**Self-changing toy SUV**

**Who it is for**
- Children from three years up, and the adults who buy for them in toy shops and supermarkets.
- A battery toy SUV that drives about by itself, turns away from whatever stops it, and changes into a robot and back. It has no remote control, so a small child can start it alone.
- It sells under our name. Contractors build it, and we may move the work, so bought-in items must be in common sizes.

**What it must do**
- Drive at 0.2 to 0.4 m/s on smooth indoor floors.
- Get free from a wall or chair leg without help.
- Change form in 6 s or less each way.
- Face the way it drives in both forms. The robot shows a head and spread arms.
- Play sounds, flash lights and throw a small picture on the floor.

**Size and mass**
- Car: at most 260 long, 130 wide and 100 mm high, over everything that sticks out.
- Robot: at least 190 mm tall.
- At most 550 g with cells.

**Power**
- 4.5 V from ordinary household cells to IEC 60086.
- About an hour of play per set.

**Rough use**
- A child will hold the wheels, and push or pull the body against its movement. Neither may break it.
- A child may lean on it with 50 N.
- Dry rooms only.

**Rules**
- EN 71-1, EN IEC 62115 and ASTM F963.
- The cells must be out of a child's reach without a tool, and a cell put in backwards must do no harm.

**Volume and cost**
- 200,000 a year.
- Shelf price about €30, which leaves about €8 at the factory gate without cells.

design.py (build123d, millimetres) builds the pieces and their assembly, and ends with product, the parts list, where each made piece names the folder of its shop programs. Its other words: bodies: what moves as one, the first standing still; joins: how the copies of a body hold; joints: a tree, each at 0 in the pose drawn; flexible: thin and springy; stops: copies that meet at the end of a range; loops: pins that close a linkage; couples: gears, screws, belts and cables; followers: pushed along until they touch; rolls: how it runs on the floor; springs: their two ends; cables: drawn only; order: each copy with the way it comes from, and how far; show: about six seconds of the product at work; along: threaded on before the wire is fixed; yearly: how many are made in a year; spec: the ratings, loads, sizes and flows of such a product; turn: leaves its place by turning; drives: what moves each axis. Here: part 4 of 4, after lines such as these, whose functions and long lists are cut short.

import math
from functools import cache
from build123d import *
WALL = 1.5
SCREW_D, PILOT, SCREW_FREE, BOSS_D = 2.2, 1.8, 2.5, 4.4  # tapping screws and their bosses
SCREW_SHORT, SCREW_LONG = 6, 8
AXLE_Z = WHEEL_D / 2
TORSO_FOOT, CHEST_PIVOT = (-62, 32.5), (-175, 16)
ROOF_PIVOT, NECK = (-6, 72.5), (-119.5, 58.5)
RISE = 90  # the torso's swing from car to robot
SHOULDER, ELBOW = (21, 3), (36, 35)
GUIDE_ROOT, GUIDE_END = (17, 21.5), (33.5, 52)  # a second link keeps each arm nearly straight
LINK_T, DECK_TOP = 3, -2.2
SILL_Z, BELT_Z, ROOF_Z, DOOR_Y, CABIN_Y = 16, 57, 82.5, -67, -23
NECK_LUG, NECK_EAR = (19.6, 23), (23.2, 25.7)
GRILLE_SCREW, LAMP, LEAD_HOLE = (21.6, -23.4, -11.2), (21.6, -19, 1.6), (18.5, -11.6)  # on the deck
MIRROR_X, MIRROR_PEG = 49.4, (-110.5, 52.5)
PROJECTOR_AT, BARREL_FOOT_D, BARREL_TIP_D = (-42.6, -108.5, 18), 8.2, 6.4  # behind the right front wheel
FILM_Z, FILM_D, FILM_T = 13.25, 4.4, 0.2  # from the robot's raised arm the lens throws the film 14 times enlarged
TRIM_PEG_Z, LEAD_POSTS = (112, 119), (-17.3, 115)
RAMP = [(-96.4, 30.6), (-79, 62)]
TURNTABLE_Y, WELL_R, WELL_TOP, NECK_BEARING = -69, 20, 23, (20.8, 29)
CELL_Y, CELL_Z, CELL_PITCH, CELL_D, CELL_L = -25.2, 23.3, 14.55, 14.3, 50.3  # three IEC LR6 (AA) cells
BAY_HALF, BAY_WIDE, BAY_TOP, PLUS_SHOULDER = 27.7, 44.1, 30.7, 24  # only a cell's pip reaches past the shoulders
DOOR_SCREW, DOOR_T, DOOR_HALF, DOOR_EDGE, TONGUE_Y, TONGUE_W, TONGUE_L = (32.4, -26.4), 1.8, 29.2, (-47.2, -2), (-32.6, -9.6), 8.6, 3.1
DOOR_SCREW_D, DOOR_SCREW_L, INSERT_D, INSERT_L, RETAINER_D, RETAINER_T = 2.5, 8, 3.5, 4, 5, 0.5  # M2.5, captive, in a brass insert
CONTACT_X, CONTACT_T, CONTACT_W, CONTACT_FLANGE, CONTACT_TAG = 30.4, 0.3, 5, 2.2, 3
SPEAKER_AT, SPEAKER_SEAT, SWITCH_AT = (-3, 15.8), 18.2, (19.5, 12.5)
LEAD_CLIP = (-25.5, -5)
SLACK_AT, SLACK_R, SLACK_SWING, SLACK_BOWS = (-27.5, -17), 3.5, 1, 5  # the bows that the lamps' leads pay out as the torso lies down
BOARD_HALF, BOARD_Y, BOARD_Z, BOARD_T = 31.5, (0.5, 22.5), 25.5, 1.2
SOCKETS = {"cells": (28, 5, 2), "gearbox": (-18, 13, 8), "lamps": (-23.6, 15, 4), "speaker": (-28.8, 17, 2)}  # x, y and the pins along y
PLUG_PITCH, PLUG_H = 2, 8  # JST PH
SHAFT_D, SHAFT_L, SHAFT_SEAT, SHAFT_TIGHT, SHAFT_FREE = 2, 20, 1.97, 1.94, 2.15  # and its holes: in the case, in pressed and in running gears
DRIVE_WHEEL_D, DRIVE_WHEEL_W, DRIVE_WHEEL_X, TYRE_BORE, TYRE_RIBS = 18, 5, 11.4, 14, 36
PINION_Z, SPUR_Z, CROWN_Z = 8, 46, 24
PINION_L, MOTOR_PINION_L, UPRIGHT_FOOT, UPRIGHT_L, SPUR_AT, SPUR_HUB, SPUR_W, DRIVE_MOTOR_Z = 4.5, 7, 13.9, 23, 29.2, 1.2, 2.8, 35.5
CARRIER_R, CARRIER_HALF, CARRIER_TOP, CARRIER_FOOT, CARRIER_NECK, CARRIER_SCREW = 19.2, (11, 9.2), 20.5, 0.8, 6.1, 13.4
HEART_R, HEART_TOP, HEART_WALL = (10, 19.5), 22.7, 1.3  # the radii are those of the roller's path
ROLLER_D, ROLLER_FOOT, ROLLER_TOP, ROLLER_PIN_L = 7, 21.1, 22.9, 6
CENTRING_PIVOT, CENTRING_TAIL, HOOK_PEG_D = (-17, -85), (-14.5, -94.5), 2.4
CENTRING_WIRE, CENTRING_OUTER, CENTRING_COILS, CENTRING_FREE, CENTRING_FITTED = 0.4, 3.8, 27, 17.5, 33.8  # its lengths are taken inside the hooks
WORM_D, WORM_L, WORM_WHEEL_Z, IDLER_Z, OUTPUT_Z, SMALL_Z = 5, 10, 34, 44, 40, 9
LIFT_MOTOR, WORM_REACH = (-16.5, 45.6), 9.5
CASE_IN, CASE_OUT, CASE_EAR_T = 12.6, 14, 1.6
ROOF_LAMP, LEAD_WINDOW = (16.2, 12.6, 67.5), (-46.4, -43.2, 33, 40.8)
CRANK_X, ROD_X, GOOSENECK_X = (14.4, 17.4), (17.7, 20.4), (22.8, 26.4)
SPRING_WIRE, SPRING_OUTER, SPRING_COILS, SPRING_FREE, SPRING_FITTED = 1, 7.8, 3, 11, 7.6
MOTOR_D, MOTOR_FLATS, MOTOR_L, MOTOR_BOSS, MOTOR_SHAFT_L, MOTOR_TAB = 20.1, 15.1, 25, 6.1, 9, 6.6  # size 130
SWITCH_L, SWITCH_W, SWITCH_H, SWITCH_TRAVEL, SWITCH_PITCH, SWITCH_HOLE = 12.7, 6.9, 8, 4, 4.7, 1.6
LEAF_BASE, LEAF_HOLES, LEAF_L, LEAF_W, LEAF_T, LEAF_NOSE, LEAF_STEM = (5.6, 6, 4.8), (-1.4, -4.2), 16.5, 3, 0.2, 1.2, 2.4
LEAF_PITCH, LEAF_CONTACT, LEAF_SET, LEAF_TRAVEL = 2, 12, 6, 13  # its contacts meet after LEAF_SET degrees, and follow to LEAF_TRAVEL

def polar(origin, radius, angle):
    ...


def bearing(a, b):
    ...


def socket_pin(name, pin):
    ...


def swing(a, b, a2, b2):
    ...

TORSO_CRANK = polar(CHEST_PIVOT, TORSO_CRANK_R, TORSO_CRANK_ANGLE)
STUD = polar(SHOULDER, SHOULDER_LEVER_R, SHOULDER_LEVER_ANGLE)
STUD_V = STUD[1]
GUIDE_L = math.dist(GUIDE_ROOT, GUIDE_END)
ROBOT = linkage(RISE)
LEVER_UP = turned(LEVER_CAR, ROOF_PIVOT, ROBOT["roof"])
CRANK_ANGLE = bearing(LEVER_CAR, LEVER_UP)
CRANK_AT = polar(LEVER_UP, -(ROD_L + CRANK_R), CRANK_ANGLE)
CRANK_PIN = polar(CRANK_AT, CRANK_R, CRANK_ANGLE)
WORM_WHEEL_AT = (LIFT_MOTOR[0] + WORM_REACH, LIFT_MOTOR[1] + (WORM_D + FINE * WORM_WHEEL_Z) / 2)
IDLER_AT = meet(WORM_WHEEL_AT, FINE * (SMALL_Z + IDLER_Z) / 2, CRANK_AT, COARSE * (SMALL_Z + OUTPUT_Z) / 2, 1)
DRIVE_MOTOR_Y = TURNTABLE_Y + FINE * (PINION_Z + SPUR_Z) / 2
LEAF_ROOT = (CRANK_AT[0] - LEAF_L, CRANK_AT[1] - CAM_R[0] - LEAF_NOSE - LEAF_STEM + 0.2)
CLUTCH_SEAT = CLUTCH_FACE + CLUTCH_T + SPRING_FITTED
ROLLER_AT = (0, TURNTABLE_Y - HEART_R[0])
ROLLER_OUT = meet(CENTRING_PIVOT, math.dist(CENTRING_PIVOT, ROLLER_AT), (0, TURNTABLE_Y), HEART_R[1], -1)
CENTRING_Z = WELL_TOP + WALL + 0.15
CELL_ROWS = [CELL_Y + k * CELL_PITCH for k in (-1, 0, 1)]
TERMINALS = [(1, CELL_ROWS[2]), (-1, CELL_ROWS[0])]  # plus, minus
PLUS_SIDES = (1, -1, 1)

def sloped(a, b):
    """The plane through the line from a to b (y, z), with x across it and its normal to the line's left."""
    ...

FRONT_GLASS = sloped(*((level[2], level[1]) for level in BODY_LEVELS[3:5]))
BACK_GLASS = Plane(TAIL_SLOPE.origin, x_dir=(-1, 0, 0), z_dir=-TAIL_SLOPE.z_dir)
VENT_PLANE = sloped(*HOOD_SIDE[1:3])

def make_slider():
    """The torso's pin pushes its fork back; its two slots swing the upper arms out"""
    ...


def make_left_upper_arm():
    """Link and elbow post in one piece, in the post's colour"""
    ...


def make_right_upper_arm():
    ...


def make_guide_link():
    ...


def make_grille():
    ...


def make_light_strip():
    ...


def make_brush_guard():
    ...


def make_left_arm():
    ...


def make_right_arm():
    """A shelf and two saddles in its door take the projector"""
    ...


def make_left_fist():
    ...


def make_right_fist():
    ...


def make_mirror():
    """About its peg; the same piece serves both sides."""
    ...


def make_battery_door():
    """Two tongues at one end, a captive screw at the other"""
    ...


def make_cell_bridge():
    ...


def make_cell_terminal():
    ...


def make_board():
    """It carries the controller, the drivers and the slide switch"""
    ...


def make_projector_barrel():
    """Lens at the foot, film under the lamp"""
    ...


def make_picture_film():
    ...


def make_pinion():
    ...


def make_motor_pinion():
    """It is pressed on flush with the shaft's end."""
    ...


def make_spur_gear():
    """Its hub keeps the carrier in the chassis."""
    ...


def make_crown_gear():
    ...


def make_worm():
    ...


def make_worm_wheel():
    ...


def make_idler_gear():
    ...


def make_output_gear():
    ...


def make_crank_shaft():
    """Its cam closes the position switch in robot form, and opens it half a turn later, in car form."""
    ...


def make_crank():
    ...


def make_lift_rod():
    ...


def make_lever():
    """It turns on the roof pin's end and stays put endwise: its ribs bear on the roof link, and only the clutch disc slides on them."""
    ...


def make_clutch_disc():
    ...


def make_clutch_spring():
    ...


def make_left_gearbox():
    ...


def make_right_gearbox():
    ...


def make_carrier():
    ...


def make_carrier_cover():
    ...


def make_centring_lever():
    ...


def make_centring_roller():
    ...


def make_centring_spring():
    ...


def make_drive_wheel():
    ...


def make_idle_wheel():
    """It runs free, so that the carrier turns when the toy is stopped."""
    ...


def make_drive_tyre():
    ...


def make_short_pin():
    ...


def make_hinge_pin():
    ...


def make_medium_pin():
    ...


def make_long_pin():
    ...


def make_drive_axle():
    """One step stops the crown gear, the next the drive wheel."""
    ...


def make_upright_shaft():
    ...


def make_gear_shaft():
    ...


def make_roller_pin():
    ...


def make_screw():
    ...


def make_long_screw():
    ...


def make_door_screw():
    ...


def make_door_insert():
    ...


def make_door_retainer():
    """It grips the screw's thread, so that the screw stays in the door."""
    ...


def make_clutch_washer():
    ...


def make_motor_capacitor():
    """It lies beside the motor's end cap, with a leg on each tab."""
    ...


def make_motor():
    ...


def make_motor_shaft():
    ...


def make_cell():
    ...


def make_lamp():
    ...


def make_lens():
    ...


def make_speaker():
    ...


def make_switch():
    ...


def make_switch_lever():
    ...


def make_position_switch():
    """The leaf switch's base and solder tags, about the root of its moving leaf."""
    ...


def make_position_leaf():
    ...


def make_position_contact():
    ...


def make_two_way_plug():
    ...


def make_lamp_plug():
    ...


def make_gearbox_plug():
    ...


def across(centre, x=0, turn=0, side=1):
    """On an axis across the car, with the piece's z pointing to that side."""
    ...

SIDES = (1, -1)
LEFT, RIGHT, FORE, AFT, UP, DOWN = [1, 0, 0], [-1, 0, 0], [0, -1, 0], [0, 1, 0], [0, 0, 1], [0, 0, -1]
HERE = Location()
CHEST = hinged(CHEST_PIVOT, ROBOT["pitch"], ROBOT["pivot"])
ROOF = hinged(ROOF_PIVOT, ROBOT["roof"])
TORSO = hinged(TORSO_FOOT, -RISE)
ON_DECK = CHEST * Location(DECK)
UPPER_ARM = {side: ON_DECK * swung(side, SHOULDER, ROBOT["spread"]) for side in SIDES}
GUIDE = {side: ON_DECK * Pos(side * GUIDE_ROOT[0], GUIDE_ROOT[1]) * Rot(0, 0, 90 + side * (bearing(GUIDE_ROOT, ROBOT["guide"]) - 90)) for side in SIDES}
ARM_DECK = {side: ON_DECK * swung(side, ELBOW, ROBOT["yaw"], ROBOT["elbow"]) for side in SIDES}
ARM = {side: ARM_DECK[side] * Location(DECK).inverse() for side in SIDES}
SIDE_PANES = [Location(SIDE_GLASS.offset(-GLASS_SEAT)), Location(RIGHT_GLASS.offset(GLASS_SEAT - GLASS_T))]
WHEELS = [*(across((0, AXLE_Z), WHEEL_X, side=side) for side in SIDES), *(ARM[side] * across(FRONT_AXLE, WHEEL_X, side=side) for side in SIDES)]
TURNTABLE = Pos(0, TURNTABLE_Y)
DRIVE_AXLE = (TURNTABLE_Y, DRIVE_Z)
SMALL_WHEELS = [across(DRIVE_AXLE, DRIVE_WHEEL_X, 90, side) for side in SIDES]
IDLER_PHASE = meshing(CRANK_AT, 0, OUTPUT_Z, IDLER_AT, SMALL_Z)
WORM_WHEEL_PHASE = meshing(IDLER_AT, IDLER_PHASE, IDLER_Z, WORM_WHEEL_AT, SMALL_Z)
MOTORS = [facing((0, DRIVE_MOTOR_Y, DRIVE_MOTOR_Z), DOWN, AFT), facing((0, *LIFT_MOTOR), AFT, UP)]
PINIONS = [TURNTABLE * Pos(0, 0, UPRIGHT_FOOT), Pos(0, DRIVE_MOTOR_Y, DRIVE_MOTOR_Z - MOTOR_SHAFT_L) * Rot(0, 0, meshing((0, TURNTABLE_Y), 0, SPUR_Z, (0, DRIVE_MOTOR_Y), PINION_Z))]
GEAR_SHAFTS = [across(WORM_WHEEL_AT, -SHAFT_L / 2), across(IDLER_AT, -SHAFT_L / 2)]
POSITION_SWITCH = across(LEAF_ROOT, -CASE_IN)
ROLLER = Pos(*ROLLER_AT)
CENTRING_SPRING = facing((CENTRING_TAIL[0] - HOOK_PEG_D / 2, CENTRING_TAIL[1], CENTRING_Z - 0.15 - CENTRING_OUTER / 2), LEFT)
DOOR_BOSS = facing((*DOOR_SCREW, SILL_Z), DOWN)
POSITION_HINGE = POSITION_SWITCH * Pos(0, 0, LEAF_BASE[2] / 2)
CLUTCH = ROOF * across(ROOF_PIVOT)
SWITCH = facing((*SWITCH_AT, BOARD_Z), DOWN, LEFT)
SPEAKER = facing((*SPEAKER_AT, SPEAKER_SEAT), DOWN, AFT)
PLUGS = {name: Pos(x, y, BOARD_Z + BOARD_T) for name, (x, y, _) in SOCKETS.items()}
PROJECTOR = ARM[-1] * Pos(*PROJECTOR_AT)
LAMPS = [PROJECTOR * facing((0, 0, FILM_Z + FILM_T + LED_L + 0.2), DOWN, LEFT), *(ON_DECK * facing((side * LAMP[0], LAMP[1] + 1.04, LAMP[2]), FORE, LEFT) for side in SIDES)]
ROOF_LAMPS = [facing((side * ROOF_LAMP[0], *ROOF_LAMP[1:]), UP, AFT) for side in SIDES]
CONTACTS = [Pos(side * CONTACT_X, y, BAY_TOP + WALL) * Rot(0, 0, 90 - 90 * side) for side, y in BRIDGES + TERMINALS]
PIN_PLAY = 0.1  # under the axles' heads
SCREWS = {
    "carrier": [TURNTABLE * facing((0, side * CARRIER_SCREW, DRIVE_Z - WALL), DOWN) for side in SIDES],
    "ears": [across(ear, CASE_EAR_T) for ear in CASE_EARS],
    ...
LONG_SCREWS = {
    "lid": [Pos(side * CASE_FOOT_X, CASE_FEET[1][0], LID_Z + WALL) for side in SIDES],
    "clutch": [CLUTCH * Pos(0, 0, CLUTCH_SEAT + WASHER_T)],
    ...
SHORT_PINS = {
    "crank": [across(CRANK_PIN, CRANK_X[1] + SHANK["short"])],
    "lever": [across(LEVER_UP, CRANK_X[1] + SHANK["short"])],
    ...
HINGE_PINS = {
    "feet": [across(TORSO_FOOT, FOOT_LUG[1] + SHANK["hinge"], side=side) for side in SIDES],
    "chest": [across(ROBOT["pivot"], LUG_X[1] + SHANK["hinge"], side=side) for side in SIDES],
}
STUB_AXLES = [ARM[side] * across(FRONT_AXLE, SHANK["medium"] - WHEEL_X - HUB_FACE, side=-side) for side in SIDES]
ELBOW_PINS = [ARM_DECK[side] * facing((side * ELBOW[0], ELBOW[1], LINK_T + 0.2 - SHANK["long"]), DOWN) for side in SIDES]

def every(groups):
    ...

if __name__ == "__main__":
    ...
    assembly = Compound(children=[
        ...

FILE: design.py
        ON_DECK * Pos(0, ROBOT["slide"]) * make_slider(),  # Slider-1
        CHEST * make_grille(),  # Grille-1
        CHEST * make_light_strip(),  # Light strip-1
        CHEST * make_brush_guard(),  # Brush guard-1
        UPPER_ARM[1] * make_left_upper_arm(),  # Left upper arm-1
        UPPER_ARM[-1] * make_right_upper_arm(),  # Right upper arm-1
        *[GUIDE[side] * make_guide_link() for side in SIDES],  # Guide link
        ARM[1] * make_left_arm(),  # Left arm-1
        ARM[-1] * make_right_arm(),  # Right arm-1
        ARM[1] * make_left_fist(),  # Left fist-1
        ARM[-1] * make_right_fist(),  # Right fist-1
        *[ARM[side] * Pos(side * MIRROR_X, *MIRROR_PEG) * Rot(0, 0, 90 - 90 * side) * make_mirror() for side in SIDES],  # Mirror
        TURNTABLE * make_carrier(),  # Carrier-1
        TURNTABLE * make_carrier_cover(),  # Carrier cover-1
        across(DRIVE_AXLE, DRIVE_WHEEL_X + DRIVE_WHEEL_W + PIN_PLAY, side=-1) * make_drive_axle(),  # Drive axle-1
        across(DRIVE_AXLE) * make_crown_gear(),  # Crown gear-1
        SMALL_WHEELS[0] * make_drive_wheel(),  # Drive wheel-1
        SMALL_WHEELS[1] * make_idle_wheel(),  # Idle wheel-1
        *[place * make_drive_tyre() for place in SMALL_WHEELS],  # Drive tyre
        HERE * make_centring_lever(),  # Centring lever-1
        ROLLER * make_centring_roller(),  # Centring roller-1
        ROLLER * Pos(0, 0, CARRIER_TOP + 0.3) * make_roller_pin(),  # Roller pin-1
        CENTRING_SPRING * make_centring_spring(),  # Centring spring-1
        PINIONS[0] * make_pinion(),  # Pinion-1
        PINIONS[1] * make_motor_pinion(),  # Motor pinion-1
        TURNTABLE * Pos(0, 0, SPUR_AT) * make_spur_gear(),  # Spur gear-1
        PINIONS[0] * make_upright_shaft(),  # Upright shaft-1
        *[place * make_gear_shaft() for place in GEAR_SHAFTS],  # Gear shaft
        HERE * make_left_gearbox(),  # Left gearbox half-1
        HERE * make_right_gearbox(),  # Right gearbox half-1
        *[place * make_motor() for place in MOTORS],  # Motor
        *[place * make_motor_shaft() for place in MOTORS],  # Motor shaft
        *[place * make_motor_capacitor() for place in MOTORS],  # Motor capacitor
        MOTORS[1] * Pos(0, 0, WORM_REACH) * Rot(0, 0, WORM_WHEEL_Z * (270 - WORM_WHEEL_PHASE)) * make_worm(),  # Worm-1
        across(WORM_WHEEL_AT, turn=WORM_WHEEL_PHASE) * make_worm_wheel(),  # Worm wheel-1
        across(IDLER_AT, turn=IDLER_PHASE) * make_idler_gear(),  # Idler gear-1
        across(CRANK_AT) * make_output_gear(),  # Output gear-1
        across(CRANK_AT) * make_crank_shaft(),  # Crank shaft-1
        across(CRANK_AT) * make_crank(),  # Crank-1
        across(CRANK_PIN, turn=CRANK_ANGLE) * make_lift_rod(),  # Lift rod-1
        CLUTCH * make_lever(),  # Lever-1
        CLUTCH * make_clutch_disc(),  # Clutch disc-1
        CLUTCH * Pos(0, 0, CLUTCH_SEAT - SPRING_FITTED) * make_clutch_spring(),  # Clutch spring-1
        CLUTCH * Pos(0, 0, CLUTCH_SEAT) * make_clutch_washer(),  # Clutch washer-1
        POSITION_SWITCH * make_position_switch(),  # Position switch-1
        POSITION_SWITCH * Rot(0, 0, -LEAF_SET) * make_position_leaf(),  # Position leaf-1
        POSITION_SWITCH * make_position_contact(),  # Position contact-1
        Pos(0, 0, BOARD_Z) * make_board(),  # Board-1
        *[PLUGS[name] * make_two_way_plug() for name in ("cells", "speaker")],  # Two-way connector
        PLUGS["lamps"] * make_lamp_plug(),  # Lamp connector-1
        PLUGS["gearbox"] * make_gearbox_plug(),  # Gearbox connector-1
        SWITCH * make_switch(),  # Power switch-1
        SWITCH * make_switch_lever(),  # Switch lever-1
        SPEAKER * make_speaker(),  # Speaker-1
        *[place * make_cell_bridge() for place in CONTACTS[:2]],  # Cell bridge
        *[place * make_cell_terminal() for place in CONTACTS[2:]],  # Cell terminal
        *[across((y, CELL_Z), -CELL_L / 2, side=side) * make_cell() for y, side in zip(CELL_ROWS, PLUS_SIDES)],  # Cell
        HERE * make_battery_door(),  # Battery door-1
        DOOR_BOSS * Pos(0, 0, DOOR_T) * make_door_screw(),  # Door screw-1
        DOOR_BOSS * Pos(0, 0, -RETAINER_T) * make_door_retainer(),  # Door retainer-1
        DOOR_BOSS * Pos(0, 0, -RETAINER_T - 0.2) * make_door_insert(),  # Door insert-1
        PROJECTOR * make_projector_barrel(),  # Projector barrel-1
        PROJECTOR * make_lens(),  # Projector lens-1
        PROJECTOR * Pos(0, 0, FILM_Z) * make_picture_film(),  # Picture film-1
        LAMPS[0] * make_lamp(),  # White LED-1
        LAMPS[1] * make_lamp(),  # Green LED-1
        LAMPS[2] * make_lamp(),  # Blue LED-1
        *[place * make_lamp() for place in ROOF_LAMPS],  # Violet LED
        *[place * make_short_pin() for place in every(SHORT_PINS)],  # Short pin
        *[place * make_hinge_pin() for place in every(HINGE_PINS)],  # Hinge pin
        *[place * make_medium_pin() for place in STUB_AXLES],  # Medium pin
        *[place * make_long_pin() for place in ELBOW_PINS],  # Long pin
        *[place * make_screw() for place in every(SCREWS)],  # Screw
        *[place * make_long_screw() for place in every(LONG_SCREWS)],  # Long screw
    ])


# The product
def named(piece, groups):
    """The copies' names in each group."""
    count = iter(range(1, 100))
    return {group: [f"{piece}-{next(count)}" for _ in places] for group, places in groups.items()}


def spot(place, *at):
    return [round(v, 3) for v in (place * Pos(*at)).position]


def way(place, direction):
    return [round(b - a, 6) for a, b in zip(place.position, (place * Pos(*direction)).position)]


def hinge(name, on, place, span=None, **more):
    """A hinge about the z of that place; it moves the body of the same name."""
    return {"name": name, "type": "hinge", "on": on, "moves": name, "at": spot(place), "axis": way(place, UP), **({"range": sorted((0, round(span, 3)))} if span else {}), **more}


def slide(name, on, place, direction, span, **more):
    return {"name": name, "type": "slide", "on": on, "moves": name, "at": spot(place), "axis": way(place, direction), "range": sorted((0, round(span, 3))), **more}


def pinned(a, b, place, **more):
    return {"between": [a, b], "at": spot(place), "axis": way(place, UP), **more}


def put(copies, source=None, travel=20):
    return {"put": [copies] if isinstance(copies, str) else copies, **({"from": source, "travel": travel} if source else {})}


def drive_in(copies, places, travel=10):
    """Screws and pins, each along its own axis."""
    return [put(copy, way(place, UP), travel) for copy, place in zip(copies, places)]


def group(name, source, travel, *steps):
    """Pieces that are joined aside and then put in together."""
    return [{"group": name, "steps": list(steps)}, put("@" + name, source, travel)]


def made(finish, material, *names, **more):
    return {name: {"folder": name.lower().replace(" ", "_"), "material": material, "finish": finish, **more} for name in names}


def bought(name, material, finish, grams):
    return {"bought": name, "material": material, "finish": finish, "grams": grams}


BLUE, RED, YELLOW, BLACK, SILVER, GREY, WHITE = (f"{colour} plastic" for colour in ("#1c4fd8", "#c8161d", "#f0a81e", "#17171a", "#c9cbd0", "#85868a", "#ecebe4"))
MOTOR_NAME = "small brushed DC motor 130, 6 V, 12500 rpm"
SWITCH_NAME = "slide switch SPDT, 12.7 x 6.9, 4 mm travel, lever 4"
LEAF_NAME = "leaf switch, normally open, gold-flashed contacts, 1 mA to 0.5 A"
SCREW, LONG_SCREW = named("Screw", SCREWS), named("Long screw", LONG_SCREWS)
SHORT_PIN, HINGE_PIN = named("Short pin", SHORT_PINS), named("Hinge pin", HINGE_PINS)
STUB_AXLE, ELBOW_PIN = ([f"{piece}-{k}" for k in (1, 2)] for piece in ("Medium pin", "Long pin"))
HANDS = [(0, 1, "left", "Left"), (1, -1, "right", "Right")]
ABOVE_DECK, UNDER_DECK = way(ON_DECK, UP), way(ON_DECK, DOWN)
PANE_WAYS = [(UP, SIDE_PANES[0]), (DOWN, SIDE_PANES[1])]
CONNECTORS = ["Two-way connector-1", "Two-way connector-2", "Lamp connector-1", "Gearbox connector-1"]
PROJECTOR_PARTS = ["Projector barrel-1", "Picture film-1", "Projector lens-1", "White LED-1"]
WHEEL = ["Free wheel-1", "Wheel-1", "Wheel-2", "Wheel-3"]
LIFT_RATIO = WORM_WHEEL_Z * IDLER_Z * OUTPUT_Z / SMALL_Z**2
DRIVE_RATIO = SPUR_Z * CROWN_Z / PINION_Z**2
MOTOR_RATED, MOTOR_STALL, MOTOR_RPM = 0.0007, 0.0022, 5200  # N m and rpm under load, on 4.5 V at 80 % duty
LIFT_EFFICIENCY, DRIVE_EFFICIENCY = 0.27, 0.85


def screwed(name):
    return drive_in({**SCREW, **LONG_SCREW}[name], {**SCREWS, **LONG_SCREWS}[name])


def wheel_steps(k, source):
    return group(f"wheel {k + 1}", source, 20, put(WHEEL[k]), put(f"Hub cap-{k + 1}", source, 8))


def arm_steps(k, side, hand, Hand):
    out, inward = way(ARM[side], (side, 0, 0)), way(ARM[side], (-side, 0, 0))
    up, down = (way(PROJECTOR, direction) for direction in (UP, DOWN))
    projector = group("projector", inward, 14, put("Projector barrel-1"), put("Picture film-1", down, 16), put("Projector lens-1", down, 4), put("White LED-1", up, 8))
    return group(f"{hand} arm", out, 40, put(f"{Hand} arm-1"), put(f"Mirror-{k + 1}", out, 6), put(f"{Hand} fist-1", inward), put(SCREW["fists"][k], inward, 10), put(STUB_AXLE[k], inward), *wheel_steps(k + 2, out), *(projector if side < 0 else []))


def lead(colour, d, *stations):
    """A wire through points of the base, or through (body, point)."""
    stations = [station if isinstance(station[0], str) else ("base", station) for station in stations]
    points = [Vector(*point) for _, point in stations]
    runs = [(b - a).normalized() for a, b in zip(points, points[1:])]
    ways = [(come + go).normalized() for come, go in zip(runs[:1] + runs, runs + runs[-1:])]
    return {"d": d, "finish": f"{colour} plastic", "through": [[body, [round(v, 2) for v in point], [round(v, 3) for v in heading]] for (body, _), point, heading in zip(stations, points, ways)]}


def plugged(name, pin, toward, rise=0):
    """The last bow of a wire, from that bearing down into its plug."""
    x, y = socket_pin(name, pin)
    top, bow_r = BOARD_Z + BOARD_T + PLUG_H, 4
    arc = [(*polar((x, y), bow_r * (1 - math.cos(math.radians(angle))), toward), top + 1 + rise + bow_r * math.sin(math.radians(angle))) for angle in (90, 45, 0)]
    return [*arc, (x, y, top)]


def gearbox_lead(colour, d, pin, y, *inside):
    """Out through the gearbox's slot at that y, then back under the shin cover's lid."""
    z = 33.6 + pin
    return lead(colour, d, *inside, (-14, y, z), (-17.5, y, z), (-20.4, y + 1.2, z), (-21.5, y + 4, z), (-21.5, -32, z), (-21.5, -14, z), (-21.5, -4, z), *plugged("gearbox", pin, 250, 0.9 * (pin - 1)))


def switch_lead(pin, z, height):
    """From a tag of the position switch, forward beside the lift motor."""
    x, y = LEAF_BASE[2] / 2 - CASE_IN, LEAF_ROOT[0] - LEAF_BASE[0] - 2
    return gearbox_lead("white", LAMP_WIRE, pin, -44.4, (x, y, z), (x, y - 4, (z + height) / 2), (x, -20, height), (x, -36, height), (x, -41, height - 0.6), (x - 1, -43.5, 34 + pin))


def roof_lamp_leads(colour, pin, k):
    """From the plug to a leg of the right lamp, and from there over the gearbox to the left one."""
    x, y, z = ROOF_LAMP[0], ROOF_LAMP[1] + 1.25 * k, ROOF_LAMP[2] - 4
    top = (*socket_pin("gearbox", pin), BOARD_Z + BOARD_T + PLUG_H)
    half = [(x + 0.6, y, z + 0.6), (x + 1.2 - 0.4 * k, 16, z + 0.9), (x + 1 - 0.4 * k, 18, z + 3.6), (x + 0.4 - 0.4 * k, 17.8, 72), (x - 3, 16 + 0.4 * k, 74.6), (8, 14.4 + 0.4 * k, 74.6)]
    return [lead(colour, LAMP_WIRE, (-x, y, z), (-x - 0.2, y, z - 3), (-18, top[1] - 2, 52), (*top[:2], 44), top), lead(colour, LAMP_WIRE, *((-u, v, w) for u, v, w in half), *half[::-1])]


def on_chest(*points):
    return [("chest", spot(ON_DECK, *point)) for point in points]


def chest_lead(colour, pin, *ends):
    """From the board, in slack bows under the lid to the torso's cheek, up inside the torso and through the chest frame."""
    k = 0.8 * (pin - 2.5)
    x, y = LEAD_CLIP
    bows = [polar((SLACK_AT[0] - (-1) ** n * SLACK_SWING, SLACK_AT[1] - 2 * n * SLACK_R), SLACK_R, 90 + (-1) ** n * angle) for n in range(SLACK_BOWS) for angle in (15, 52.5, 90, 127.5, 165)]
    bow = [(x, y + 3), (x, y), (x, y - 3), (x - 0.6, y - 5.8), (x - 2.2, y - 7.8), *bows[1:-2], (-31.6, -49)]
    base = [*plugged("lamps", pin, 258, 0.9 * pin)[::-1], *((u, v, 36.6 + k) for u, v in bow), (-31.4, -53.4 + k / 2, 38.6 + k)]
    torso = [(-31.4, -58.4 + k, 46), (-31.4, -59 + k, 56), (-31.4, -59 + k, 68), (-29, -61 + k, 78), (-20, -68 + k, 100), *((LEAD_POSTS[0], -70.4 + k, LEAD_POSTS[1] + up) for up in (-2, 2)), (-16.2, -70.8 + k, 125), (-17.4, -71 + k, 133)]
    hole_x, hole_v = polar((-LEAD_HOLE[0], LEAD_HOLE[1]), 0.6, 90 * pin - 90)
    return lead(colour, LAMP_WIRE, *base, *(("torso", p) for p in torso), *on_chest(*((hole_x, hole_v, w) for w in (DECK_TOP - 3.4, DECK_TOP))), *ends)


def to_projector(k):
    """Round the right shoulder, under its link, behind the elbow post and in a slack loop to a leg of the white lamp."""
    w, link = 0.4 * k - 1.2, UPPER_ARM[-1] * Pos(-SHOULDER[0], SHOULDER[1]) * Rot(0, 0, 180 - bearing(SHOULDER, ELBOW))
    x = PROJECTOR_AT[0]
    loop = [(-37.6, 40.6, w), (-41.6, 39.8, w - 1.6), (-43.4 + 0.4 * k, 38.6, -7), (-43.4 + 0.4 * k, 41.2, -10), (-43.4 + 0.4 * k, 44, -7.4), (x + 0.9 * k, 45, -4.6), (x + 1.25 * k, 47.4, -3.2)]
    return [*on_chest((-22.6, -5, w), (-25, 0, w)), *(("right shoulder", spot(link, along, -aside, w)) for along, aside in ((9, 1.4), (18, 2), (27, 2.8), (32.6, 5))),
            *(("right arm", spot(ARM_DECK[-1], *p)) for p in loop), ("right arm", spot(LAMPS[0], 1.25 * k, 0, -3.8))]


POWER_WIRE, LAMP_WIRE = 0.9, 0.7  # 26 and 30 AWG
TAG_Z = BAY_TOP + WALL + CONTACT_T + POWER_WIRE / 2

product = {
    "name": "Self-transforming bump-and-go SUV robot toy",
    "yearly": 200000,
    "pieces": {
        **made(BLUE, "ABS", "Rear body", "Shin cover", "Roof", "Flap", "Hood", "Guide link", "Left arm", "Right arm", "Mirror", "Left gearbox half", "Right gearbox half"),
        **made(RED, "ABS", "Torso"),
        **made(YELLOW, "ABS", "Shin insert", "Shield", "Visor", "Left upper arm", "Right upper arm", "Left fist", "Right fist"),
        **made(BLACK, "ABS", "Chassis", "Battery door", "Rear bumper", "Roof bar", "Toe", "Roof link", "Head", "Chest frame", "Grille", "Projector barrel"),
        **made(BLACK, "PP", "Wheel", "Free wheel"),
        **made(SILVER, "ABS", "Hood vent", "Brush guard"),
        **made(GREY, "ABS", "Hub cap", "Belt"),
        **made("clear", "PS", "Roof lens", "Light strip"),
        **made(BLACK, "PET", "Windscreen", "Front door window", "Rear door window", "Quarter window", "Rear window"),
        **made("clear", "PET", "Picture film"),
        **made(WHITE, "acetal (POM)", "Pinion", "Motor pinion", "Spur gear", "Crown gear", "Worm", "Worm wheel", "Idler gear", "Output gear", "Crank shaft", "Drive wheel", "Idle wheel", "Centring roller"),
        **made(BLACK, "acetal (POM)", "Crank", "Lift rod", "Lever", "Clutch disc", "Slider", "Carrier", "Carrier cover", "Centring lever"),
        **made("#d8d6cf rubber", "TPE", "Drive tyre"),
        **made("nickel", "cold-heading steel C10C", "Short pin", "Hinge pin", "Medium pin", "Long pin", "Roof pin", "Drive axle", "Rear axle", "Upright shaft", "Slider pin"),
        **made("nickel", "spring steel", "Cell bridge", "Cell terminal", flexible=True),
        **made("steel", "spring steel", "Clutch spring", "Centring spring"),
        **made("green", "FR4", "Board"),
        "Motor": bought(MOTOR_NAME, "steel", "zinc steel", 16.6),
        "Motor shaft": bought(MOTOR_NAME, "steel", "steel", 0.27),
        "Power switch": bought(SWITCH_NAME, "zinc steel", "zinc steel", 1.54),
        "Switch lever": bought(SWITCH_NAME, "pom", "black plastic", 0.3),
        "Motor capacitor": bought("ceramic disc capacitor 100 nF, 25 V", "ceramic", "#c8863c plastic", 0.1),
        "Position switch": bought(LEAF_NAME, "pbt", "black plastic", 0.25),
        "Position leaf": {**bought(LEAF_NAME, "phosphor bronze", "brass", 0.1), "flexible": True},
        "Position contact": {**bought(LEAF_NAME, "phosphor bronze", "brass", 0.07), "flexible": True},
        "Speaker": bought("film loudspeaker 28 mm, 8 ohm, 0.5 W", "zinc steel", "zinc steel", 5.5),
        "Projector lens": bought("singlet lens 6 mm, plano-convex, f 10 mm, acrylic", "acrylic", "clear", 0.07),
        **{piece: bought(f"JST PH socket with plug, {SOCKETS[name][2]} ways, 2 A", "PA6", WHITE, SOCKETS[name][2] / 10) for piece, name in (("Two-way connector", "cells"), ("Lamp connector", "lamps"), ("Gearbox connector", "gearbox"))},
        "White LED": {"bought": "LED 3", "finish": "clear"},
        "Green LED": {"bought": "LED 3", "finish": "#20d070 plastic"},
        "Blue LED": {"bought": "LED 3", "finish": "#3040ff plastic"},
        "Violet LED": {"bought": "LED 3", "finish": "#8040ff plastic"},
        "Cell": {"bought": "CELL AA", "grams": 23},
        "Gear shaft": {"bought": f"ISO2338 {SHAFT_D}x{SHAFT_L}"},
        "Roller pin": {"bought": f"ISO2338 {SHAFT_D}x{ROLLER_PIN_L}"},
        "Clutch washer": bought("large or penny washer ISO7093 M3, 9 x 0.8, zinc steel", "steel", "zinc steel", 0.35),
        "Door screw": {"bought": f"ISO7045 M{DOOR_SCREW_D}x{DOOR_SCREW_L}"},
        "Door insert": {"bought": f"INSERT M{DOOR_SCREW_D}x{INSERT_L}"},
        "Door retainer": bought("push-on retaining washer for M2.5 screws, nylon", "PA6", WHITE, 0.01),
        "Screw": {"bought": f"TAPPING {SCREW_D}x{SCREW_SHORT}"},
        "Long screw": {"bought": f"TAPPING {SCREW_D}x{SCREW_LONG}", "finish": "blackened steel"},
    },
    "bodies": {
        "base": ["Chassis-1"],
        "turntable": ["Carrier-1", "Carrier cover-1", *SCREW["carrier"]],
        "drive axle": ["Drive axle-1", "Crown gear-1", "Drive wheel-1", "Drive tyre-1"],
        "idle wheel": ["Idle wheel-1", "Drive tyre-2"],
        "centring lever": ["Centring lever-1", "Roller pin-1"],
        "centring roller": ["Centring roller-1"],
        "upright": ["Upright shaft-1", "Pinion-1", "Spur gear-1"],
        "drive rotor": ["Motor shaft-1", "Motor pinion-1"],
        "rear axle": ["Rear axle-1", WHEEL[1], "Hub cap-2"],
        "free wheel": [WHEEL[0], "Hub cap-1"],
        "lift rotor": ["Motor shaft-2", "Worm-1"],
        "worm wheel": ["Worm wheel-1"],
        "idler": ["Idler gear-1"],
        "crank": ["Crank-1", "Crank shaft-1", "Output gear-1", *SCREW["crank"], *SHORT_PIN["crank"]],
        "rod": ["Lift rod-1"],
        "roof": ["Roof-1", "Roof link-1", "Roof pin-1", "Roof bar-2", "Windscreen-1", "Front door window-1", "Front door window-2", "Rear door window-1", "Rear door window-2", "Flap-1", "Head-1", "Visor-1", *LONG_SCREW["link"], *LONG_SCREW["flap"],
                 "Lever-1", "Clutch disc-1", "Clutch spring-1", "Clutch washer-1", *LONG_SCREW["clutch"], *SHORT_PIN["lever"]],  # forced by hand, the clutch slips, and the end stops set it right again
        "torso": ["Torso-1", "Belt-1", "Shield-1", "Slider pin-1", *HINGE_PIN["chest"]],
        "chest": ["Hood-1", "Hood vent-1", "Chest frame-1", "Grille-1", "Light strip-1", "Brush guard-1", "Green LED-1", "Blue LED-1", *SCREW["posts"], *LONG_SCREW["grille"], *SHORT_PIN["neck"]],
        "slider": ["Slider-1"],
        **{f"{hand} shoulder": [f"{Hand} upper arm-1"] for k, side, hand, Hand in HANDS},
        **{f"{hand} guide": [f"Guide link-{k + 1}"] for k, side, hand, Hand in HANDS},
        **{f"{hand} arm": [f"{Hand} arm-1", f"{Hand} fist-1", f"Mirror-{k + 1}", SCREW["fists"][k], ELBOW_PIN[k], SHORT_PIN["guides"][k], *(PROJECTOR_PARTS if side < 0 else [])] for k, side, hand, Hand in HANDS},
        **{f"{hand} front wheel": [WHEEL[k + 2], f"Hub cap-{k + 3}", STUB_AXLE[k]] for k, side, hand, Hand in HANDS},
        "power": ["Switch lever-1"],
        "position leaf": ["Position leaf-1"],
        "position contact": ["Position contact-1"],
    },
    "joins": [
        *([a, b, "press"] for a, b in [
            ("Pinion-1", "Upright shaft-1"), ("Spur gear-1", "Upright shaft-1"), ("Motor pinion-1", "Motor shaft-1"), ("Worm-1", "Motor shaft-2"),
            ("Gear shaft-1", "Right gearbox half-1"), ("Gear shaft-2", "Right gearbox half-1"),
            ("Crown gear-1", "Drive axle-1"), ("Drive wheel-1", "Drive axle-1"), ("Drive tyre-1", "Drive wheel-1"), ("Drive tyre-2", "Idle wheel-1"),
            *zip(WHEEL[1:], ["Rear axle-1", *STUB_AXLE]), ("Roller pin-1", "Centring lever-1"), ("Door insert-1", "Chassis-1"),
            (*SHORT_PIN["crank"], "Crank-1"), (*SHORT_PIN["lever"], "Lever-1"), ("Roof pin-1", "Roof link-1"), ("Slider pin-1", "Torso-1"),
            *((pin, "Chassis-1") for pin in HINGE_PIN["feet"] + SHORT_PIN["centring"]), *((pin, "Torso-1") for pin in HINGE_PIN["chest"]), *((pin, "Hood-1") for pin in SHORT_PIN["neck"]),
            *((pins[k], f"{Hand} arm-1") for k, side, hand, Hand in HANDS for pins in (ELBOW_PIN, SHORT_PIN["guides"]))]),
        *([f"Hub cap-{k + 1}", wheel, "snap"] for k, wheel in enumerate(WHEEL)),
        *([a, b, "glue"] for a, b in [
            ("Quarter window-1", "Rear body-1"), ("Quarter window-2", "Rear body-1"), ("Rear window-1", "Rear body-1"), ("Roof lens-1", "Rear body-1"), ("Roof bar-1", "Rear body-1"),
            *((pane, "Roof-1") for pane in ("Windscreen-1", "Front door window-1", "Front door window-2", "Rear door window-1", "Rear door window-2", "Roof bar-2")),
            ("Shin insert-1", "Shin cover-1"), ("Shin insert-2", "Shin cover-1"), ("Belt-1", "Torso-1"), ("Shield-1", "Belt-1"), ("Head-1", "Flap-1"), ("Visor-1", "Head-1"),
            ("Hood vent-1", "Hood-1"), ("Light strip-1", "Grille-1"), ("Brush guard-1", "Grille-1"), ("Mirror-1", "Left arm-1"), ("Mirror-2", "Right arm-1"),
            ("Speaker-1", "Chassis-1"), ("Position switch-1", "Right gearbox half-1"), ("Green LED-1", "Chest frame-1"), ("Blue LED-1", "Chest frame-1"),
            ("Violet LED-1", "Left gearbox half-1"), ("Violet LED-2", "Right gearbox half-1"), ("Projector barrel-1", "Right arm-1"), *((part, "Projector barrel-1") for part in PROJECTOR_PARTS[1:])]),
        *([part, "Board-1", "solder"] for part in ("Power switch-1", *CONNECTORS)),
        *([f"Motor capacitor-{k}", f"Motor-{k}", "solder"] for k in (1, 2)),
    ],

    "joints": [
        hinge("turntable", "base", TURNTABLE * Pos(0, 0, WELL_TOP)),
        hinge("drive axle", "turntable", across(DRIVE_AXLE)),
        hinge("idle wheel", "turntable", across(DRIVE_AXLE, -DRIVE_WHEEL_X)),
        hinge("centring lever", "base", Pos(*CENTRING_PIVOT, CENTRING_Z), swing(CENTRING_PIVOT, ROLLER_AT, CENTRING_PIVOT, ROLLER_OUT)),
        hinge("centring roller", "centring lever", ROLLER * Pos(0, 0, HEART_TOP)),
        hinge("upright", "base", TURNTABLE * Pos(0, 0, WELL_TOP)),
        hinge("drive rotor", "base", Pos(0, DRIVE_MOTOR_Y, DRIVE_MOTOR_Z)),
        hinge("rear axle", "base", across((0, AXLE_Z))),
        hinge("free wheel", "base", WHEELS[0]),
        hinge("lift rotor", "base", MOTORS[1]),
        hinge("worm wheel", "base", across(WORM_WHEEL_AT)),
        hinge("idler", "base", across(IDLER_AT)),
        hinge("crank", "base", across(CRANK_AT)),
        hinge("rod", "crank", across(CRANK_PIN, ROD_X[0])),
        hinge("roof", "base", across(ROOF_PIVOT), -ROBOT["roof"]),
        hinge("torso", "base", across(TORSO_FOOT), RISE),
        hinge("chest", "torso", across(ROBOT["pivot"]), -RISE - ROBOT["pitch"]),
        slide("slider", "chest", ON_DECK * Pos(0, STUD_V, DECK_TOP), AFT, -ROBOT["slide"]),
        *(joint for k, side, hand, Hand in HANDS for joint in (
            hinge(f"{hand} shoulder", "chest", ON_DECK * Pos(side * SHOULDER[0], SHOULDER[1]), -side * ROBOT["spread"]),
            hinge(f"{hand} arm", f"{hand} shoulder", ARM_DECK[side] * Pos(side * ELBOW[0], ELBOW[1]), side * (ROBOT["spread"] - ROBOT["yaw"])),
            hinge(f"{hand} guide", "chest", GUIDE[side], -side * swing(GUIDE_ROOT, GUIDE_END, GUIDE_ROOT, ROBOT["guide"])),
            hinge(f"{hand} front wheel", f"{hand} arm", WHEELS[k + 2]))),
        slide("power", "base", SWITCH * Pos(0, 0, SWITCH_H), LEFT, SWITCH_TRAVEL),
        hinge("position leaf", "base", POSITION_HINGE, range=[LEAF_SET - LEAF_TRAVEL, LEAF_SET], flexes="Position leaf-1"),
        hinge("position contact", "base", POSITION_HINGE * Pos(0, -LEAF_PITCH), LEAF_SET - LEAF_TRAVEL, flexes="Position contact-1"),
    ],
    "stops": [{"joint": "torso", "at": RISE, "between": ["Torso-1", "Chassis-1"]}],
    "loops": [
        pinned("rod", "roof", across(LEVER_UP, ROD_X[0])),
        pinned("chest", "roof", across(ROBOT["neck"], NECK_EAR[0])),
        pinned("slider", "torso", TORSO * across(TORSO_CRANK), type="slot", along=ABOVE_DECK),
        *(pinned("slider", f"{hand} shoulder", UPPER_ARM[side] * Pos(side * STUD[0], STUD_V, -1), type="slot", along=LEFT) for k, side, hand, Hand in HANDS),
        *(pinned(f"{hand} guide", f"{hand} arm", GUIDE[side] * Pos(GUIDE_L, 0, LINK_T)) for k, side, hand, Hand in HANDS),
    ],
    "couples": [
        # Upright shaft, drive axle and turntable are a differential: when the wheels are held, the shaft turns the turntable. It is listed with the turntable at rest
        {"follows": "upright", "drive": "drive axle", "ratio": -CROWN_Z / PINION_Z, "between": ["Pinion-1", "Crown gear-1"]},
        {"follows": "drive rotor", "drive": "upright", "ratio": -SPUR_Z / PINION_Z, "between": ["Motor pinion-1", "Spur gear-1"]},
        {"follows": "idler", "drive": "crank", "ratio": -OUTPUT_Z / SMALL_Z, "between": ["Idler gear-1", "Output gear-1"]},
        {"follows": "worm wheel", "drive": "idler", "ratio": -IDLER_Z / SMALL_Z, "between": ["Worm wheel-1", "Idler gear-1"]},
        {"follows": "lift rotor", "drive": "worm wheel", "ratio": -WORM_WHEEL_Z, "between": ["Worm-1", "Worm wheel-1"]},
    ],
    "followers": [
        {"joint": "position leaf", "between": ["Position leaf-1", "Crank shaft-1"], "toward": 1},
        {"joint": "position contact", "between": ["Position contact-1", "Position leaf-1"], "toward": 1},
        {"joint": "centring lever", "between": ["Centring roller-1", "Carrier-1"], "toward": 1},
    ],
    "springs": [{"copy": "Centring spring-1", "from": ["centring lever", spot(CENTRING_SPRING)], "to": ["base", spot(CENTRING_SPRING, 0, 0, CENTRING_FITTED)]}],
    "drives": [
        {"joint": "crank", "by": ["Motor-2", "Motor shaft-2"], "rated": round(MOTOR_RATED * LIFT_RATIO * LIFT_EFFICIENCY, 3), "peak": round(MOTOR_STALL * LIFT_RATIO * LIFT_EFFICIENCY, 3), "speed": round(6 * MOTOR_RPM / LIFT_RATIO), "brake": False},  # the worm holds it
        {"joint": "drive axle", "by": ["Motor-1", "Motor shaft-1"], "rated": round(MOTOR_RATED * DRIVE_RATIO * DRIVE_EFFICIENCY, 4), "peak": round(MOTOR_STALL * DRIVE_RATIO * DRIVE_EFFICIENCY, 4), "speed": round(6 * MOTOR_RPM / DRIVE_RATIO)},
    ],
    "rolls": {"along": FORE, "wheels": [["drive axle", "Drive tyre-1"], ["idle wheel", "Drive tyre-2"], ["rear axle", WHEEL[1]], ["free wheel", WHEEL[0]]], "driven_by": "drive axle"},
    # Supply: three AA cells, 4.5 V, 0.8 A running and 2 A with both motors stalled, through a polarity guard, a resettable 1.1 A fuse and the slide switch; the switch cuts all drives.
    # Lift motor: MOSFET Q2, gearbox plug 1 and 2. Drive motor: MOSFET Q1, gearbox plug 5 and 6. Each runs one way, takes 0.8 A stalled, and has a capacitor and a resettable 0.25 A fuse of its own.
    # Position switch: input of U1, gearbox plug 3 and 4. Roof lamps: gearbox plug 7 (plus) and 8. Speaker: voice chip U2 and Q3, speaker plug.
    # Chest lamps and projector: lamp plug 1 (plus), 2 (white), 3 (blue) and 4 (green). Each lamp takes about 10 mA, switched by U1.
    # U1 and U2 come programmed. U1 starts the drive softly in 1 s, stops the lift as the position switch closes (robot) or opens (car) or after 8 s, and stops both motors
    # when their shunt shows a stall for 1 s; its program and the sounds are left out
    "cables": [
        lead("red", POWER_WIRE, (CONTACT_X, TERMINALS[0][1] + 4.4, TAG_Z), (30.4, -4.6, 34.4), (30, -2.4, 37.6), *plugged("cells", 1, 290)),
        lead("black", POWER_WIRE, (-CONTACT_X, TERMINALS[1][1] - 4.4, TAG_Z), (-24, -43.6, TAG_Z), (-12, -36, TAG_Z), (8, -32, TAG_Z), (21, -25, TAG_Z), (23, -12, 35), (24.6, -3, 39), *plugged("cells", 2, 250, 1.2)),
        gearbox_lead("red", POWER_WIRE, 1, -44.4, (-0.6, -43.8, LIFT_MOTOR[1] - MOTOR_TAB - 0.6), (-4, -44.2, 37.6), (-9, -44.4, 34.8)),
        gearbox_lead("black", POWER_WIRE, 2, -44.4, (-0.6, -43.8, LIFT_MOTOR[1] + MOTOR_TAB - 0.6), (-4, -44, 50), (-6, -44.4, 46), (-6.6, -44.4, 40), (-9.4, -44.4, 36.2)),
        switch_lead(3, LEAF_ROOT[1] - LEAF_PITCH, 38.8), switch_lead(4, LEAF_ROOT[1], 39.8),
        gearbox_lead("red", POWER_WIRE, 5, -45.6, (-1.4, DRIVE_MOTOR_Y + MOTOR_TAB, 62.8), (-4.6, -48, 62.4), (-7.6, -46.4, 59.6), (-8.6, -45.8, 55), (-8.8, -45.6, 44), (-10.4, -45.6, 39.8)),
        gearbox_lead("black", POWER_WIRE, 6, -45.6, (-1.4, DRIVE_MOTOR_Y - MOTOR_TAB, 62.8), (-6, -61.4, 62.9), (-9.6, -57, 62.9), (-10.2, -51, 62.9), (-10.2, -47.2, 61), (-10.2, -45.8, 56), (-10.2, -45.6, 44), (-11.3, -45.6, 40.7)),
        *roof_lamp_leads("red", 7, -1), *roof_lamp_leads("violet", 8, 1),
        *(lead("yellow", LAMP_WIRE, (SPEAKER_AT[0] - 9, SPEAKER_AT[1] + k * 1.3, SPEAKER_SEAT + 4.1), (-15.4 + k / 2, 21, 23), (-17.6 + k / 2, 25, 26), (-19 + k / 2, 26.2, 32), (-22.4, 24.4 + k / 2, 38), *plugged("speaker", pin, 50)) for pin, k in ((1, -1), (2, 1))),
        chest_lead("red", 1, *on_chest((-18.6, -12.2, 0.3), (-20.35, -14, 1.6))),
        chest_lead("white", 2, *on_chest((-19, -10, -0.4), (-20.6, -8, -0.4)), *to_projector(1)),
        chest_lead("blue", 3, *on_chest((-20.3, -12, 0.3), (-22.85, -14, 1.6))),
        chest_lead("green", 4, *on_chest((-18, -12.4, 2), (-14.4, -13.4, 5), (-8, -14.6, 5.6), (17, -14.6, 6.4), (21.4, -14.6, 5.2), (22.85, -14.6, 1.85))),
        lead("red", LAMP_WIRE, *on_chest((-20.1, -15, 1.6), (-10, -15.6, 3), (10, -15.6, 3), (20.1, -15, 1.6))),
        lead("red", LAMP_WIRE, *on_chest((-20.35, -14.2, 1.2), (-21.2, -10, -0.6)), *to_projector(-1)),
    ],
    "order": [
        put("Chassis-1"), put("Door insert-1", DOWN, 8),
        *group("carrier", DOWN, 40, put("Carrier-1"), *group("upright", DOWN, 30, put("Upright shaft-1"), put("Pinion-1", DOWN, 6))),
        put(["Centring roller-1", "Centring spring-1"], UP),
        *group("centring lever", UP, 15, put("Centring lever-1"), put("Roller pin-1", DOWN, 5)), put(SHORT_PIN["centring"], UP, 8),
        put("Spur gear-1", UP, 12),  # the press's anvil reaches the shaft's foot through the open carrier
        *group("drive axle", DOWN, 15,
               put("Drive axle-1"),
               *group("idle wheel", LEFT, 36, put("Idle wheel-1"), put("Drive tyre-2", RIGHT, 6)),
               put("Crown gear-1", LEFT, 30),
               *group("drive wheel", LEFT, 8, put("Drive wheel-1"), put("Drive tyre-1", LEFT, 6))),
        put("Carrier cover-1", DOWN), *screwed("carrier"),
        put(["Cell bridge-1", "Cell bridge-2", "Cell terminal-1", "Cell terminal-2"], UP), *screwed("contacts"),
        put("Speaker-1", UP),
        *group("board", UP, 25, put("Board-1"), put(["Power switch-1", "Switch lever-1"], DOWN, 6), put(CONNECTORS, UP, 6)), *screwed("board"),
        *group("gearbox", UP, 30,
               put("Right gearbox half-1"),
               put(["Gear shaft-1", "Gear shaft-2"], LEFT),
               put(["Position switch-1", "Position leaf-1", "Position contact-1"], LEFT),
               *group("drive motor", LEFT, 20, put(["Motor-1", "Motor shaft-1"]), put("Motor pinion-1", DOWN, 8), put("Motor capacitor-1", UP, 4)),
               *group("lift motor", LEFT, 20, put(["Motor-2", "Motor shaft-2"]), put("Worm-1", AFT, 8), put("Motor capacitor-2", FORE, 4)),
               *(put(copy, LEFT, 30) for copy in ("Crank shaft-1", "Idler gear-1", "Worm wheel-1", "Output gear-1", "Left gearbox half-1")),
               *screwed("ears"), put("Violet LED-1", LEFT, 6), put("Violet LED-2", RIGHT, 6), put("Crank-1", LEFT), *screwed("crank")),
        *screwed("feet"),
        *group("shins", UP, 60, put("Shin cover-1"), put(["Shin insert-1", "Shin insert-2"], way(Location(sloped(*RAMP)), UP), 8)), *screwed("lid"),
        put(["Toe-1", "Toe-2"], DOWN, 12), *screwed("toes"),
        *group("torso", UP, 60, put("Torso-1"), put("Belt-1", FORE), put("Shield-1", FORE), put("Slider pin-1", LEFT, 35)),
        *drive_in(HINGE_PIN["feet"], HINGE_PINS["feet"], 60),
        *group("chest", ABOVE_DECK, 40,
               put("Hood-1"), put("Hood vent-1", way(ON_DECK * Location(VENT_PLANE), UP), 8),
               put(["Left upper arm-1", "Right upper arm-1", "Guide link-1", "Guide link-2"], UNDER_DECK, 25), put("Slider-1", UNDER_DECK),
               *group("chest frame", UNDER_DECK, 40, put("Chest frame-1"), put(["Green LED-1", "Blue LED-1"], way(ON_DECK, AFT), 8)), *screwed("posts")),
        *drive_in(HINGE_PIN["chest"], HINGE_PINS["chest"], 60),
        *group("grille", way(CHEST, FORE), 20, put("Grille-1"), put(["Light strip-1", "Brush guard-1"], way(CHEST, FORE), 8)), *screwed("grille"),
        *group("roof", UP, 60,
               put("Roof-1"), put("Roof bar-2", way(ROOF, UP), 6), put("Windscreen-1", way(ROOF * Location(FRONT_GLASS), UP), 4),
               *(put([f"Front door window-{k + 1}", f"Rear door window-{k + 1}"], way(ROOF * place, out), 4) for k, (out, place) in enumerate(PANE_WAYS)),
               *group("roof link", way(ROOF, DOWN), 40,
                      put("Roof link-1"),
                      *group("lever", RIGHT, 18, put("Lever-1"), put("Lift rod-1", LEFT), put(SHORT_PIN["lever"], LEFT, 8)),
                      *(put(copy, LEFT, 14) for copy in ("Clutch disc-1", "Clutch spring-1", "Clutch washer-1")), *screwed("clutch")), *screwed("link"),
               *group("head", way(ROOF, DOWN), 20, put("Flap-1"), put("Head-1", way(ROOF, DOWN), 10), put("Visor-1", FORE, 8)), *screwed("flap")),
        put("Roof pin-1", RIGHT, 60), put(SHORT_PIN["crank"], LEFT, 60), *drive_in(SHORT_PIN["neck"], SHORT_PINS["neck"], 60),
        *(step for hand in HANDS for step in arm_steps(*hand)),
        *drive_in(ELBOW_PIN, ELBOW_PINS, 60), *drive_in(SHORT_PIN["guides"], SHORT_PINS["guides"], 60),
        {"group": "rear body", "steps": [
            put("Rear body-1"), put(["Roof lens-1", "Roof bar-1"], UP, 4), put("Rear window-1", way(Location(BACK_GLASS), UP), 4),
            *(put(f"Quarter window-{k + 1}", way(place, out), 4) for k, (out, place) in enumerate(PANE_WAYS))]},
        {"put": ["@rear body"], "path": [[0, 0, 1.6], [0, 130, 0]]}, *screwed("wings"),
        put("Rear bumper-1", AFT), *screwed("bumper"),
        put(WHEEL[0], LEFT), put("Rear axle-1", LEFT, 95), *wheel_steps(1, RIGHT), put("Hub cap-1", LEFT, 8),
        *(put(f"Cell-{k}", DOWN) for k in (1, 2, 3)),
        put("Door retainer-1", DOWN, 4),
        {"put": ["Battery door-1"], "turn": {"at": [-DOOR_HALF - 0.5, CELL_Y, SILL_Z - DOOR_T], "axis": AFT, "angle": 20}, "path": [[4, 0, -1.4], [0, 0, -10]]},
        put("Door screw-1", DOWN, 12),
    ],
    "show": [
        {"light": True, "move": {"drive axle": 360}, "seconds": 0.8},
        {"move": {"crank": 180}, "seconds": 2},
        {"move": {"drive axle": 1080}, "seconds": 1},
        {"move": {"turntable": 360}, "seconds": 0.8},
        {"move": {"crank": 360}, "seconds": 2},
    ],
    "spec": {"grams": 420, "volts": 4.5},
}
